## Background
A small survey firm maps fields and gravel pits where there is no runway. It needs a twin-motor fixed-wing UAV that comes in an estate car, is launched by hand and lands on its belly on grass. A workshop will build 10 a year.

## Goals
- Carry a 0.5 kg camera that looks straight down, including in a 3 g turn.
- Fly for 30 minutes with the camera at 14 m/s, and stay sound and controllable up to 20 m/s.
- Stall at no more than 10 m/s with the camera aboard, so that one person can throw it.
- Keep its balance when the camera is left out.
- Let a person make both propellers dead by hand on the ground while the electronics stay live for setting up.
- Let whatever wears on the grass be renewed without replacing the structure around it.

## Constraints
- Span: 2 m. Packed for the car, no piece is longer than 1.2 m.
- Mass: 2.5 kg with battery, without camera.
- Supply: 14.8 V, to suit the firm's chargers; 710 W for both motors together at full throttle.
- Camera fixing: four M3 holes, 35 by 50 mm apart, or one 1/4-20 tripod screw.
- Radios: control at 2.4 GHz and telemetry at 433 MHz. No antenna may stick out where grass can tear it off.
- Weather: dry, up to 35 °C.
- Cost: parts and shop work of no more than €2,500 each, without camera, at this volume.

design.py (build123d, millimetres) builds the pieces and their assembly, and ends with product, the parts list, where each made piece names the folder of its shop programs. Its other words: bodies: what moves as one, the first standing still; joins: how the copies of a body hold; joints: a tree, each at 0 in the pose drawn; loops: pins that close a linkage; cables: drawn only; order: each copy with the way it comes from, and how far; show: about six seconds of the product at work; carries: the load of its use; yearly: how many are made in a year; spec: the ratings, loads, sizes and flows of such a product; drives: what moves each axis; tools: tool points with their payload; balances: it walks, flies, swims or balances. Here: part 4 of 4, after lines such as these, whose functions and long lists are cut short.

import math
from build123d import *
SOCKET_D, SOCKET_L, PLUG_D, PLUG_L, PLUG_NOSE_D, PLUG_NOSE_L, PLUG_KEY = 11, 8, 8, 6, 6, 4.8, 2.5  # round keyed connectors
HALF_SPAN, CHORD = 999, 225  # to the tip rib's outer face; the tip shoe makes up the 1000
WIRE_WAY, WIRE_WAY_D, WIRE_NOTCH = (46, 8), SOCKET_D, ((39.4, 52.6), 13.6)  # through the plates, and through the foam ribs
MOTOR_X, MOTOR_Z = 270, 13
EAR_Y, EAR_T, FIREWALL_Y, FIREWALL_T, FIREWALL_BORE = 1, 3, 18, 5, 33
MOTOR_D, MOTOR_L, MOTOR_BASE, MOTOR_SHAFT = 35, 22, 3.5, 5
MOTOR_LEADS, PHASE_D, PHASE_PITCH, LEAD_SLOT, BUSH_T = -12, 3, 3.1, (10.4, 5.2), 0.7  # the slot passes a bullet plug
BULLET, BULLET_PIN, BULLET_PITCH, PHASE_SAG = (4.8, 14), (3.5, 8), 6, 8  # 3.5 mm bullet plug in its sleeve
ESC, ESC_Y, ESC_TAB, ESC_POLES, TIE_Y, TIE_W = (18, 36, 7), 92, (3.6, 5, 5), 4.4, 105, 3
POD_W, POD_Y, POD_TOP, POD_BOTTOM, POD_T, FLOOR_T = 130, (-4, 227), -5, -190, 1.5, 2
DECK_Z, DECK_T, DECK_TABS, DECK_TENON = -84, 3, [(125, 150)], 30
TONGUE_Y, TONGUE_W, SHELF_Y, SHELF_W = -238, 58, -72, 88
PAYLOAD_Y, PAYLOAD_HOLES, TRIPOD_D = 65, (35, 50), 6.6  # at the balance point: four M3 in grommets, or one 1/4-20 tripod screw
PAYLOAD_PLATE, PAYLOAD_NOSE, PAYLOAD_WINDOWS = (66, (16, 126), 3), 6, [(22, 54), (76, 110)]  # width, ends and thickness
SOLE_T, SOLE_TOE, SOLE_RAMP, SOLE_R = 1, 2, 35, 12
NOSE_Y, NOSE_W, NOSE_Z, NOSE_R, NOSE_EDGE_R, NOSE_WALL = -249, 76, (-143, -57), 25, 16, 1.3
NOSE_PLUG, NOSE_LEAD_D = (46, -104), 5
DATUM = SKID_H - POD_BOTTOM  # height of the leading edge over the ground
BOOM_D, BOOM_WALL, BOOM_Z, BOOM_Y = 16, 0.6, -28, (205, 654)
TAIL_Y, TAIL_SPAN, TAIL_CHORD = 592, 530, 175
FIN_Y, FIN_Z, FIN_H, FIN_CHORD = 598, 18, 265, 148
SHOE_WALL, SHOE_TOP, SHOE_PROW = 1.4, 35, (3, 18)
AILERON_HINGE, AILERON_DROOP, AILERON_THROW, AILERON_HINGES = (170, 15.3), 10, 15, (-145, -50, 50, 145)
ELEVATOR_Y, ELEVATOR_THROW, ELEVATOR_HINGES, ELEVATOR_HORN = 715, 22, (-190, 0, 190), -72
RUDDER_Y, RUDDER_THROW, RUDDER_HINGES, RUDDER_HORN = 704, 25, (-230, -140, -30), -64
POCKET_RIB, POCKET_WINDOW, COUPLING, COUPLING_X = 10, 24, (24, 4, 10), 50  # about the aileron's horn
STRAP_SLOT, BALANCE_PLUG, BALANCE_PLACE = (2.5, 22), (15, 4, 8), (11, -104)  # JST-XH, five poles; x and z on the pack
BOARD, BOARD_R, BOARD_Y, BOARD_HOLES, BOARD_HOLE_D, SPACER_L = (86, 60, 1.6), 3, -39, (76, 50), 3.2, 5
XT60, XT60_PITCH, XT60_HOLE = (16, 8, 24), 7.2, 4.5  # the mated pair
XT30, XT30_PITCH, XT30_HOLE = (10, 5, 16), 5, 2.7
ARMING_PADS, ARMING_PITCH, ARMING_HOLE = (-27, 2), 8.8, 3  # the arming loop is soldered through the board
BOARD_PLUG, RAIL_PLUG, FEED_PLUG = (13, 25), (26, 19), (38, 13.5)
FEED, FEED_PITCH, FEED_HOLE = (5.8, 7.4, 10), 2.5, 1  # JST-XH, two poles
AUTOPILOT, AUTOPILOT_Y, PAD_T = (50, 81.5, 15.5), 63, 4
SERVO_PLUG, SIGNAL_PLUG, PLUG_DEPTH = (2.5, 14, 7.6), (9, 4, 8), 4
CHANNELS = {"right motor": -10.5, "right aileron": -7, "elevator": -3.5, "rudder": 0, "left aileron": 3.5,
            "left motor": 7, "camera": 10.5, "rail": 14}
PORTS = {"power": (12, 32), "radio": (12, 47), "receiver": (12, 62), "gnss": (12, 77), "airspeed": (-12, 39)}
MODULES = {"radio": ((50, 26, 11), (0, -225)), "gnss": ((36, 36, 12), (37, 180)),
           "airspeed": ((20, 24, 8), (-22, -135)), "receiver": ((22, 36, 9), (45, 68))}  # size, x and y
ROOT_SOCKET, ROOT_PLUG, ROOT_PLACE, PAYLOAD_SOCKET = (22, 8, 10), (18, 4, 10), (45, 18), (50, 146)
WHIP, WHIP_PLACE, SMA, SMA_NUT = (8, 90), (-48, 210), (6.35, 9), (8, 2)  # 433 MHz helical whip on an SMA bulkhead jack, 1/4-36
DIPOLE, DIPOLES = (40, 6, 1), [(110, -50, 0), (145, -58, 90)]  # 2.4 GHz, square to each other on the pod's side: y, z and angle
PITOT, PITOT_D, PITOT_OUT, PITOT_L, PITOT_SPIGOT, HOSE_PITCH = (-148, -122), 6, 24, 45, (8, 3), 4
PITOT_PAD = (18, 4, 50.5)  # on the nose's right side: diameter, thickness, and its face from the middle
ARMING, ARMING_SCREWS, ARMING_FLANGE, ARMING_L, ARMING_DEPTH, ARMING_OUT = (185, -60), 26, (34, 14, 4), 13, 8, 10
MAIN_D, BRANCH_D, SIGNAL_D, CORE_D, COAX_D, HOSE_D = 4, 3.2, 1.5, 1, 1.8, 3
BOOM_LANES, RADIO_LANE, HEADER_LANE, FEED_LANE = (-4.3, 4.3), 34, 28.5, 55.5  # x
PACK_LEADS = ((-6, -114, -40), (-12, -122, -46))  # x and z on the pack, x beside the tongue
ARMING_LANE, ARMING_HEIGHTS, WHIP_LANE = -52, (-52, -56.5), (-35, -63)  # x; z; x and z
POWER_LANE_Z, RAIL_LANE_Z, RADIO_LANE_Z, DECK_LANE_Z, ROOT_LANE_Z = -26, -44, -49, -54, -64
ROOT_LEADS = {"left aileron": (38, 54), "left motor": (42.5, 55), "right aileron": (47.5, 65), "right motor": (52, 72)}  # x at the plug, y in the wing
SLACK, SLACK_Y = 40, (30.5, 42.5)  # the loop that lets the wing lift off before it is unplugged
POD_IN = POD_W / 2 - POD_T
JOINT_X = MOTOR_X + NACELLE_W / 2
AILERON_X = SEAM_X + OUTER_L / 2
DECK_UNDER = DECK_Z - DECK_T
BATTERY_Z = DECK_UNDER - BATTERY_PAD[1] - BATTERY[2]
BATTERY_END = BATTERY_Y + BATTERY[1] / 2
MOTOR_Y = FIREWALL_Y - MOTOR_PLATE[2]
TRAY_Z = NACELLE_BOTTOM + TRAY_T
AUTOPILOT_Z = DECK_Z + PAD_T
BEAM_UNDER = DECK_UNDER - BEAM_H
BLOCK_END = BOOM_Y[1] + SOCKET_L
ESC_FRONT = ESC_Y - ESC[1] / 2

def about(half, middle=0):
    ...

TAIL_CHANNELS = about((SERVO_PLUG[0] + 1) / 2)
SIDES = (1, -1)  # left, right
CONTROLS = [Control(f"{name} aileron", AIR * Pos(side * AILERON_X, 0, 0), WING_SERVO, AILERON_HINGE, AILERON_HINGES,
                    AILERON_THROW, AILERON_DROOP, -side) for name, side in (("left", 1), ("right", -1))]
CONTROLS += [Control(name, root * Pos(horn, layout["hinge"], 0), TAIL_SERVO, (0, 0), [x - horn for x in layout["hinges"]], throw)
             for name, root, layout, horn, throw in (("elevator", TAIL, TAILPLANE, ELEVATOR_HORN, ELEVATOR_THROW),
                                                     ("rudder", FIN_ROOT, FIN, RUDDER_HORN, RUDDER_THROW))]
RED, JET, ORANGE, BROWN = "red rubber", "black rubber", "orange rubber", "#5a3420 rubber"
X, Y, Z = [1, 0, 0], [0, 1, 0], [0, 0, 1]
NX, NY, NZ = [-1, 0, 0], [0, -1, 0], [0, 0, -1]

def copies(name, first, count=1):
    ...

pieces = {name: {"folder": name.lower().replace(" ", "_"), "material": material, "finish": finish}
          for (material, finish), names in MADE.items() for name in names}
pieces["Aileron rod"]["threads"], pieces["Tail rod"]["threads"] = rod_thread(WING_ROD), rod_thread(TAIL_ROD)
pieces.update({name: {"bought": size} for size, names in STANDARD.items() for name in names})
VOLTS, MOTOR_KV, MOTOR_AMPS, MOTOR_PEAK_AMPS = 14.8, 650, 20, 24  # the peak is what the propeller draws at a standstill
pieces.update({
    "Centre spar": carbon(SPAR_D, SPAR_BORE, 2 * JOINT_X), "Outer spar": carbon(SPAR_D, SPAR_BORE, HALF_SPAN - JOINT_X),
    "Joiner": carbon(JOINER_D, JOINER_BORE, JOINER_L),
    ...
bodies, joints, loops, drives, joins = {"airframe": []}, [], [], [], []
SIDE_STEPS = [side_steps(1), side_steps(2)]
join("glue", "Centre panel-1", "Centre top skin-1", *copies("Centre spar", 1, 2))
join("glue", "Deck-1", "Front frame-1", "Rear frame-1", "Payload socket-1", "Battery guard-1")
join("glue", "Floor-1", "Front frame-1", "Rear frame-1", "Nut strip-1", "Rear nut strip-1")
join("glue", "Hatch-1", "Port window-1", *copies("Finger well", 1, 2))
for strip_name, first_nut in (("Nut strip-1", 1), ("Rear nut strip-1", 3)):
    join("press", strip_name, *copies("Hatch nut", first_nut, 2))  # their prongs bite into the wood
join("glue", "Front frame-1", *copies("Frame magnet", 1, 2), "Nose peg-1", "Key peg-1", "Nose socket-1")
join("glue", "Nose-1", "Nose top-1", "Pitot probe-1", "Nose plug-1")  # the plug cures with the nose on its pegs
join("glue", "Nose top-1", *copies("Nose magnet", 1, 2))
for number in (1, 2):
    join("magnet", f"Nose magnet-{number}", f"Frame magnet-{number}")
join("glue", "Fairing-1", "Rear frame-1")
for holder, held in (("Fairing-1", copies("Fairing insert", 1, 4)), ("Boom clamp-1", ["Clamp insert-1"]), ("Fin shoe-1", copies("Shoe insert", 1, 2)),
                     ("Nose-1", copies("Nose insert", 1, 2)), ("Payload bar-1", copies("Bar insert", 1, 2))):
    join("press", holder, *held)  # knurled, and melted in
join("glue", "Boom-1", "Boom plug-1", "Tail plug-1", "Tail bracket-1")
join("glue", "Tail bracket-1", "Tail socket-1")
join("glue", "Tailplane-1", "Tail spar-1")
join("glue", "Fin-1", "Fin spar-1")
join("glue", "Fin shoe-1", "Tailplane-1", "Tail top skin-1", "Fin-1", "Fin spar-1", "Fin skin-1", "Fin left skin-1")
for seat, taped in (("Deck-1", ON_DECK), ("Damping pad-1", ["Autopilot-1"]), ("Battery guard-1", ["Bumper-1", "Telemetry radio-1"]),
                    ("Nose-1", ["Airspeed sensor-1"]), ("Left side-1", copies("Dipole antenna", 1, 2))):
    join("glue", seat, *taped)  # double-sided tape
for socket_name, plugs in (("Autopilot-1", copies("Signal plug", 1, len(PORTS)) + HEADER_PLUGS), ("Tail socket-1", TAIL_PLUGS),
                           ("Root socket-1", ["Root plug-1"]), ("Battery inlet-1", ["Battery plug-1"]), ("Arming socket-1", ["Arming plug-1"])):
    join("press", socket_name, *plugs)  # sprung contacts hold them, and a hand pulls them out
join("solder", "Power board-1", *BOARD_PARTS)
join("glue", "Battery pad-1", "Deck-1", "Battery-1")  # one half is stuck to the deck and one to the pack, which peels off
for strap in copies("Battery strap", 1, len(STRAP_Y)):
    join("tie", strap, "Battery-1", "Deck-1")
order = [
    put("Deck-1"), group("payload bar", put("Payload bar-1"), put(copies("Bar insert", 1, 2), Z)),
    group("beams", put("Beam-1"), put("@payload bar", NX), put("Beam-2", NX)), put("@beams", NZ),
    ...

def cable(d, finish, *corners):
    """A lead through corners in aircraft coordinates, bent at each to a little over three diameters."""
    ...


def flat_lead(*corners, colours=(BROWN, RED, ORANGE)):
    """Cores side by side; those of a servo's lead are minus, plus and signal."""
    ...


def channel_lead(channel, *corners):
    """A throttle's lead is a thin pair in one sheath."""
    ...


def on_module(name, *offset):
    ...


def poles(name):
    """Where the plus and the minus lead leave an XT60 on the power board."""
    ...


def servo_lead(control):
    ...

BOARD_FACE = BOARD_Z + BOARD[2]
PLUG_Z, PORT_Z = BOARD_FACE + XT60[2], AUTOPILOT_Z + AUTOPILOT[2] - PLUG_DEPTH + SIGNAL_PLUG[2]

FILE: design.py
HEADER = (AUTOPILOT_Y + AUTOPILOT[1] / 2 - PLUG_DEPTH + SERVO_PLUG[1], AUTOPILOT_Z + AUTOPILOT[2] / 2)  # y and z behind the servo plugs


def supply_leads():
    """Battery to power board, the pack's balance lead, and the loop through the arming socket, whose two cores lie together."""
    (x, z), end = BALANCE_PLACE, BATTERY_END
    leads = [cable(CORE_D, JET, (x, end, z - 12), (x, end + 16, z - 12), (x, end + 16, z), (x, end + BALANCE_PLUG[2], z))]
    for (x, y), colour, (pack_x, z, lane) in zip(poles("battery"), (RED, JET), PACK_LEADS):
        rise, high = end + 3.5 * MAIN_D, PLUG_Z + 15
        leads.append(cable(MAIN_D, colour, (pack_x, end, z), (pack_x, rise, z), (lane, rise, z), (lane, rise, high), (x, y, high), (x, y, PLUG_Z)))
    for high, pole in zip(ARMING_HEIGHTS, (1, -1)):
        x, y = ARMING_PADS[0], BOARD_Y + ARMING_PADS[1] - pole * ARMING_PITCH / 2
        end = (ARMING_L - 4.5 - POD_IN, ARMING[0] - XT60[0] / 2 - 1, ARMING[1] + pole * XT60_PITCH / 2)
        leads.append(cable(MAIN_D, RED, (x, y, BOARD_FACE), (x, y, high), (ARMING_LANE, y + 12, high), (ARMING_LANE, ARMING[0] - 65, high),
                           (end[0], ARMING[0] - 25, end[2]), end))
    return leads


def drive_leads(side, name):
    """The supply through the wing's middle bay to a speed controller, and the motor's three phases."""
    (way_y, way_z), motor_x, leads = WIRE_WAY, side * MOTOR_X, []
    for (x, y), colour, tab in zip(poles(name), (RED, JET), (ESC_POLES / 2, -ESC_POLES / 2)):
        lane, low = way_y - side * tab, way_z - ESC_POLES / 2
        leads.append(cable(BRANCH_D, colour, (x, y, PLUG_Z), (x, y, POWER_LANE_Z), (x, lane, POWER_LANE_Z), (x, lane, low),
                           (motor_x + tab, lane, low), (motor_x + tab, ESC_FRONT, low)))
    front, rear, z, low = FIREWALL_Y + FIREWALL_T + 4, ESC_FRONT - BULLET[1], MOTOR_Z + MOTOR_LEADS, TRAY_Z + ESC[2] / 2
    for k in (-1, 0, 1):
        x, plug_x = motor_x + k * PHASE_PITCH, motor_x + k * BULLET_PITCH
        leads.append(cable(PHASE_D, JET, (plug_x, rear, low), (plug_x, rear - 4, low), ((x + plug_x) / 2, (front + rear - 4) / 2, z - PHASE_SAG),
                           (x, front, z), (x, MOTOR_Y - MOTOR_BASE - 0.4, z)))
    return leads


def root_leads():
    """Throttle and aileron leads: from the autopilot to the root socket, and from its plug by a slack loop into the wing."""
    (way_y, way_z), leads = WIRE_WAY, []
    for k, (channel, (lane, rise)) in enumerate(ROOT_LEADS.items()):
        x, back, high, y = CHANNELS[channel], HEADER[0] + 6 + 2.5 * k, ROOT_LANE_Z + 2 * k, ROOT_PLACE[1] + 3 - 2 * k
        z = DECK_Z + ROOT_SOCKET[2] / 2
        leads += channel_lead(channel, (x, *HEADER), (x, back, HEADER[1]), (x, back, high), (HEADER_LANE, back, high), (HEADER_LANE, y, high),
                              (HEADER_LANE, y, z), (ROOT_PLACE[0] - ROOT_SOCKET[0] / 2, y, z))
        side, high, top = 1 if channel.startswith("left") else -1, way_z + 2.5, z + ROOT_SOCKET[2] / 2 - PLUG_DEPTH + ROOT_PLUG[2]
        if channel.endswith("motor"):
            y, drop = way_y + 2, (side * (MOTOR_X - 6.5), ESC_FRONT + 2.5)
            end = [(drop[0], y, high), (*drop, high), (*drop, TRAY_Z + ESC[2])]
        else:
            y = way_y - 1.5
            end = [(side * (MOTOR_X + 6), y, high), (side * (MOTOR_X + 14), way_y, way_z), (side * (JOINT_X - SOCKET_L), way_y, way_z)]
        loop = [(ROOT_PLACE[1], top), (ROOT_PLACE[1], top + 12), (SLACK_Y[0], top + 12), (SLACK_Y[0], top + 12 - SLACK), (SLACK_Y[1], top + 12 - SLACK),
                (SLACK_Y[1], RAIL_LANE_Z), (rise, POWER_LANE_Z), (rise, high)]
        leads += channel_lead(channel, *[(lane, *corner) for corner in loop], (POD_IN - 9 if side > 0 else 14, y, high), *end)
    return leads


def aileron_leads(side, control):
    """From the wing plug to the coupling beside the servo, and the servo's own lead."""
    (x, y, z), (near, far) = servo_lead(control), (side * (AILERON_X - v) for v in about(COUPLING[0] / 2, COUPLING_X))
    return [*flat_lead((side * (JOINT_X + PLUG_L), *WIRE_WAY), (far - side * 38, *WIRE_WAY), (far - side * 8, y, z), (far, y, z)),
            *flat_lead((near, y, z), (x, y, z))]


def tail_leads(control, lane, channel):
    """Through the boom to the tail socket, and the servo's own lead from its plug."""
    x, (ex, ey, ez), back = CHANNELS[control.name], servo_lead(control), BLOCK_END - PLUG_DEPTH + SERVO_PLUG[1]
    if control.name == "elevator":
        turn = [(channel, ey, BOOM_Z), (channel, ey, ez)]
    else:
        turn = [(channel, back + 9, BOOM_Z), (channel, back + 9, BOOM_Z + 9), (0, ey + 2, -9), (0, ey + 2, FIN_Z), (ex, ey, SHOE_TOP - 5)]
    return [*flat_lead((x, *HEADER), (x, HEADER[0] + 18, HEADER[1]), (lane, BOOM_Y[0] - 25, BOOM_Z), (lane, BOOM_Y[1], BOOM_Z)),
            *flat_lead((channel, back, BOOM_Z), *turn, (ex, ey, ez))]


def deck_leads():
    """The two low-voltage rails, and the payload's supply and trigger."""
    (rx, ry), (ax, ay), (fx, fy) = ((x, BOARD_Y + y) for x, y in (RAIL_PLUG, BOARD_PLUG, FEED_PLUG))
    (px, py), top, high = PAYLOAD_SOCKET, DECK_UNDER + SOCKET_L, DECK_LANE_Z + 2
    leads = [cable(2, JET, (ax, ay, BOARD_FACE + SIGNAL_PLUG[2]), (ax, ay, high), (*PORTS["power"], high), (*PORTS["power"], PORT_Z))]
    for pole, colour in ((1, RED), (-1, JET)):
        lane, back, z = rx + pole * XT30_PITCH / 2, HEADER[0] + 22 + 2 * pole, HEADER[1] + pole * 1.3
        leads.append(cable(SIGNAL_D, colour, (lane, ry, BOARD_FACE + XT30[2]), (lane, ry, RAIL_LANE_Z), (lane, back, RAIL_LANE_Z), (lane + 1, back, z),
                           (CHANNELS["rail"], back, z), (CHANNELS["rail"], HEADER[0], z)))
    leads += flat_lead((fx, fy, BOARD_FACE + FEED[2]), (fx, fy, RAIL_LANE_Z), (FEED_LANE, fy + 8, RAIL_LANE_Z), (FEED_LANE, py - 16, RAIL_LANE_Z),
                       (px + 2, py, RAIL_LANE_Z), (px + 2, py, top), colours=(JET, RED))
    return leads + flat_lead((CHANNELS["camera"], *HEADER), (CHANNELS["camera"], py, HEADER[1]), (px - 2, py, HEADER[1]), (px - 2, py, top))


def to_port(name, high, *corners):
    """Supply and data in one sheath, down to one of the autopilot's top ports."""
    return cable(SIGNAL_D, JET, *corners, (*PORTS[name], high), (*PORTS[name], PORT_Z))


def radio_leads():
    """The radios' data leads, and their antennas' coaxial ones."""
    (_, length, height), high, (lane, low) = MODULES["radio"][0], RADIO_LANE_Z, WHIP_LANE
    data, aerial = (on_module("radio", x, length / 2, height / 2) for x in (10, -10))
    leads = [to_port("radio", high, data, (data[0], data[1] + 15, data[2]), (RADIO_LANE, BATTERY_END, data[2] + 7), (RADIO_LANE, SHELF_Y, high),
                     (RADIO_LANE, PORTS["radio"][1], high)),
             cable(COAX_D, JET, aerial, (aerial[0], aerial[1] + 15, aerial[2]), (lane, BATTERY_END - 20, low), (lane, WHIP_PLACE[1] - 14, low),
                   (*WHIP_PLACE, low), (*WHIP_PLACE, DECK_UNDER + SMA[1]))]
    _, length, height = MODULES["gnss"][0]
    x, y, z = on_module("gnss", RADIO_LANE - MODULES["gnss"][1][0], -length / 2, height / 2)
    leads.append(to_port("gnss", high, (x, y, z), (x, y - 9, z), (x, y - 9, high), (x, PORTS["gnss"][1], high)))
    _, length, height = MODULES["receiver"][0]
    x, y, z = on_module("receiver", 0, PORTS["receiver"][1] - MODULES["receiver"][1][1], height)
    leads += flat_lead((x, y, z), (x, y, DECK_LANE_Z + 1), (*PORTS["receiver"], DECK_LANE_Z + 1), (*PORTS["receiver"], PORT_Z))
    for (y, z, _), offset in zip(DIPOLES, (5, 9)):
        x, _, low = start = on_module("receiver", offset, length / 2, height / 2)
        leads.append(cable(CORE_D, JET, start, (x, y - 10, low), (x, y, z), (POD_IN - DIPOLE[2], y, z)))
    return leads


def airspeed_leads():
    """Two hoses from the probe to the sensor; its lead parts at the nose plug."""
    (_, length, height), (x, z), rise = MODULES["airspeed"][0], NOSE_PLUG, PORTS["airspeed"][1]
    start, inside = on_module("airspeed", 0, length / 2, height / 2), PITOT_PAD[1] + PITOT_SPIGOT[1] - PITOT_PAD[2]
    leads = [cable(SIGNAL_D, JET, start, on_module("airspeed", 0, length, height / 2), (x - 12, SHELF_Y - 10, start[2]), (x, POD_Y[0] - 36, z - 20),
                   (x, POD_Y[0] - 22, z), (x, POD_Y[0] - PLUG_L, z)),
             to_port("airspeed", DECK_LANE_Z, (x, POD_Y[0] + SOCKET_L, z), (x, ROOT_PLACE[1], z), (RADIO_LANE + 1, rise, z), (RADIO_LANE + 1, rise, DECK_LANE_Z))]
    for dy in about(HOSE_PITCH / 2):
        y, drop = PITOT[0] + dy, inside + 3.5 * HOSE_D
        leads.append(cable(HOSE_D, "clear", (inside, y, PITOT[1]), (drop, y, PITOT[1]), (drop, y + 2, BATTERY_Z - 6), on_module("airspeed", -6, dy - 7, height)))
    return leads


def harness():
    wings = [drive_leads(side, name) + aileron_leads(side, control) for side, name, control in zip(SIDES, ("left", "right"), CONTROLS)]
    tail = [tail_leads(*surface) for surface in zip(CONTROLS[2:], BOOM_LANES, TAIL_CHANNELS)]
    return sum([supply_leads(), *wings, root_leads(), *tail, deck_leads(), radio_leads(), airspeed_leads()], [])


def flight(turns, aileron=0, elevator=0, rudder=0, seconds=1.2):
    return {"move": {"left propeller": 360 * turns, "right propeller": 360 * turns, "left aileron": aileron, "right aileron": -aileron,
                     "elevator": elevator, "rudder": rudder}, "seconds": seconds, "steady": True}


product = {
    "name": "Twin-motor pod-and-boom UAV",
    "yearly": 10,
    "pieces": pieces, "bodies": bodies, "joins": joins, "joints": joints, "loops": loops, "drives": drives,
    "tools": [{"on": "Payload plate-1", "at": [0, PAYLOAD_Y, DATUM + BEAM_UNDER - PAYLOAD_PLATE[2]], "payload_kg": 0.5}],
    "carries": [{"on": ["Payload plate-1"], "newtons": 15},  # the payload in a 3 g turn
                {"on": copies("Middle panel", 1, 2) + copies("Tip panel", 1, 2), "newtons": 62},  # their share of the lift in that turn, as sandbags
                {"on": ["Fin-1"], "newtons": 8, "way": X}],  # full rudder at 20 m/s
    "balances": True,
    # Rails
    #   14.8 V, 53 A peak: battery -> J1 (male) -> shunts -> the bus, which is live as soon as the battery is plugged in
    #   14.8 V, 48 A peak: bus -> J2, arming plug (the stop: it cuts both motors and nothing else) -> 30 A fuses F2, F3 -> J3, J4 (female)
    #   6 V, 3 A: bus -> 7 A fuse F1 -> converter U2 on the power board -> J6 -> the autopilot's servo rail
    #   5 V, 1 A: fuse F1 -> converter U3 on the power board -> J5 -> autopilot, with current and voltage signals
    #   14.8 V, 1 A: fuse F1 -> 2 A fuse F4 -> J7 -> payload socket
    # Loads
    #   Motors, 24 A each: 40 A speed controllers, on 14 AWG pairs from J3 and J4, three phase plugs each; throttle leads by the root plug
    #   Servos, 0.7 A each: autopilot outputs. The ailerons' leads part at root plug, wing plugs and couplings; the tail's at the boom's end
    #   Camera: trigger and its feedback from an autopilot output to the payload socket
    #   Satellite receiver, control receiver, telemetry radio, airspeed sensor: 5 V and data from the autopilot's top ports
    #   Antennas: a whip for the telemetry radio and two dipoles for the control receiver, behind plywood, which lets their waves through
    #   Two hoses join the pitot probe to the airspeed sensor, whose lead parts at the nose plug
    "cables": harness(),
    "order": order,
    "show": [flight(2), flight(6, elevator=-ELEVATOR_THROW), flight(10, AILERON_THROW, -5, RUDDER_THROW),
             flight(14, -AILERON_THROW, ELEVATOR_THROW, -RUDDER_THROW), flight(18)],
    "spec": {"grams": 2500, "size": [2 * (HALF_SPAN + SOLE_T), TAIL_Y + TAIL_CHORD - NOSE_Y, DATUM + FIN_Z + FIN_H], "volts": VOLTS, "watts": 710,
             "loads": [{"on": plate, "newtons": 18, "way": NY} for plate in copies("Motor plate", 1, 2)]},  # static thrust
}
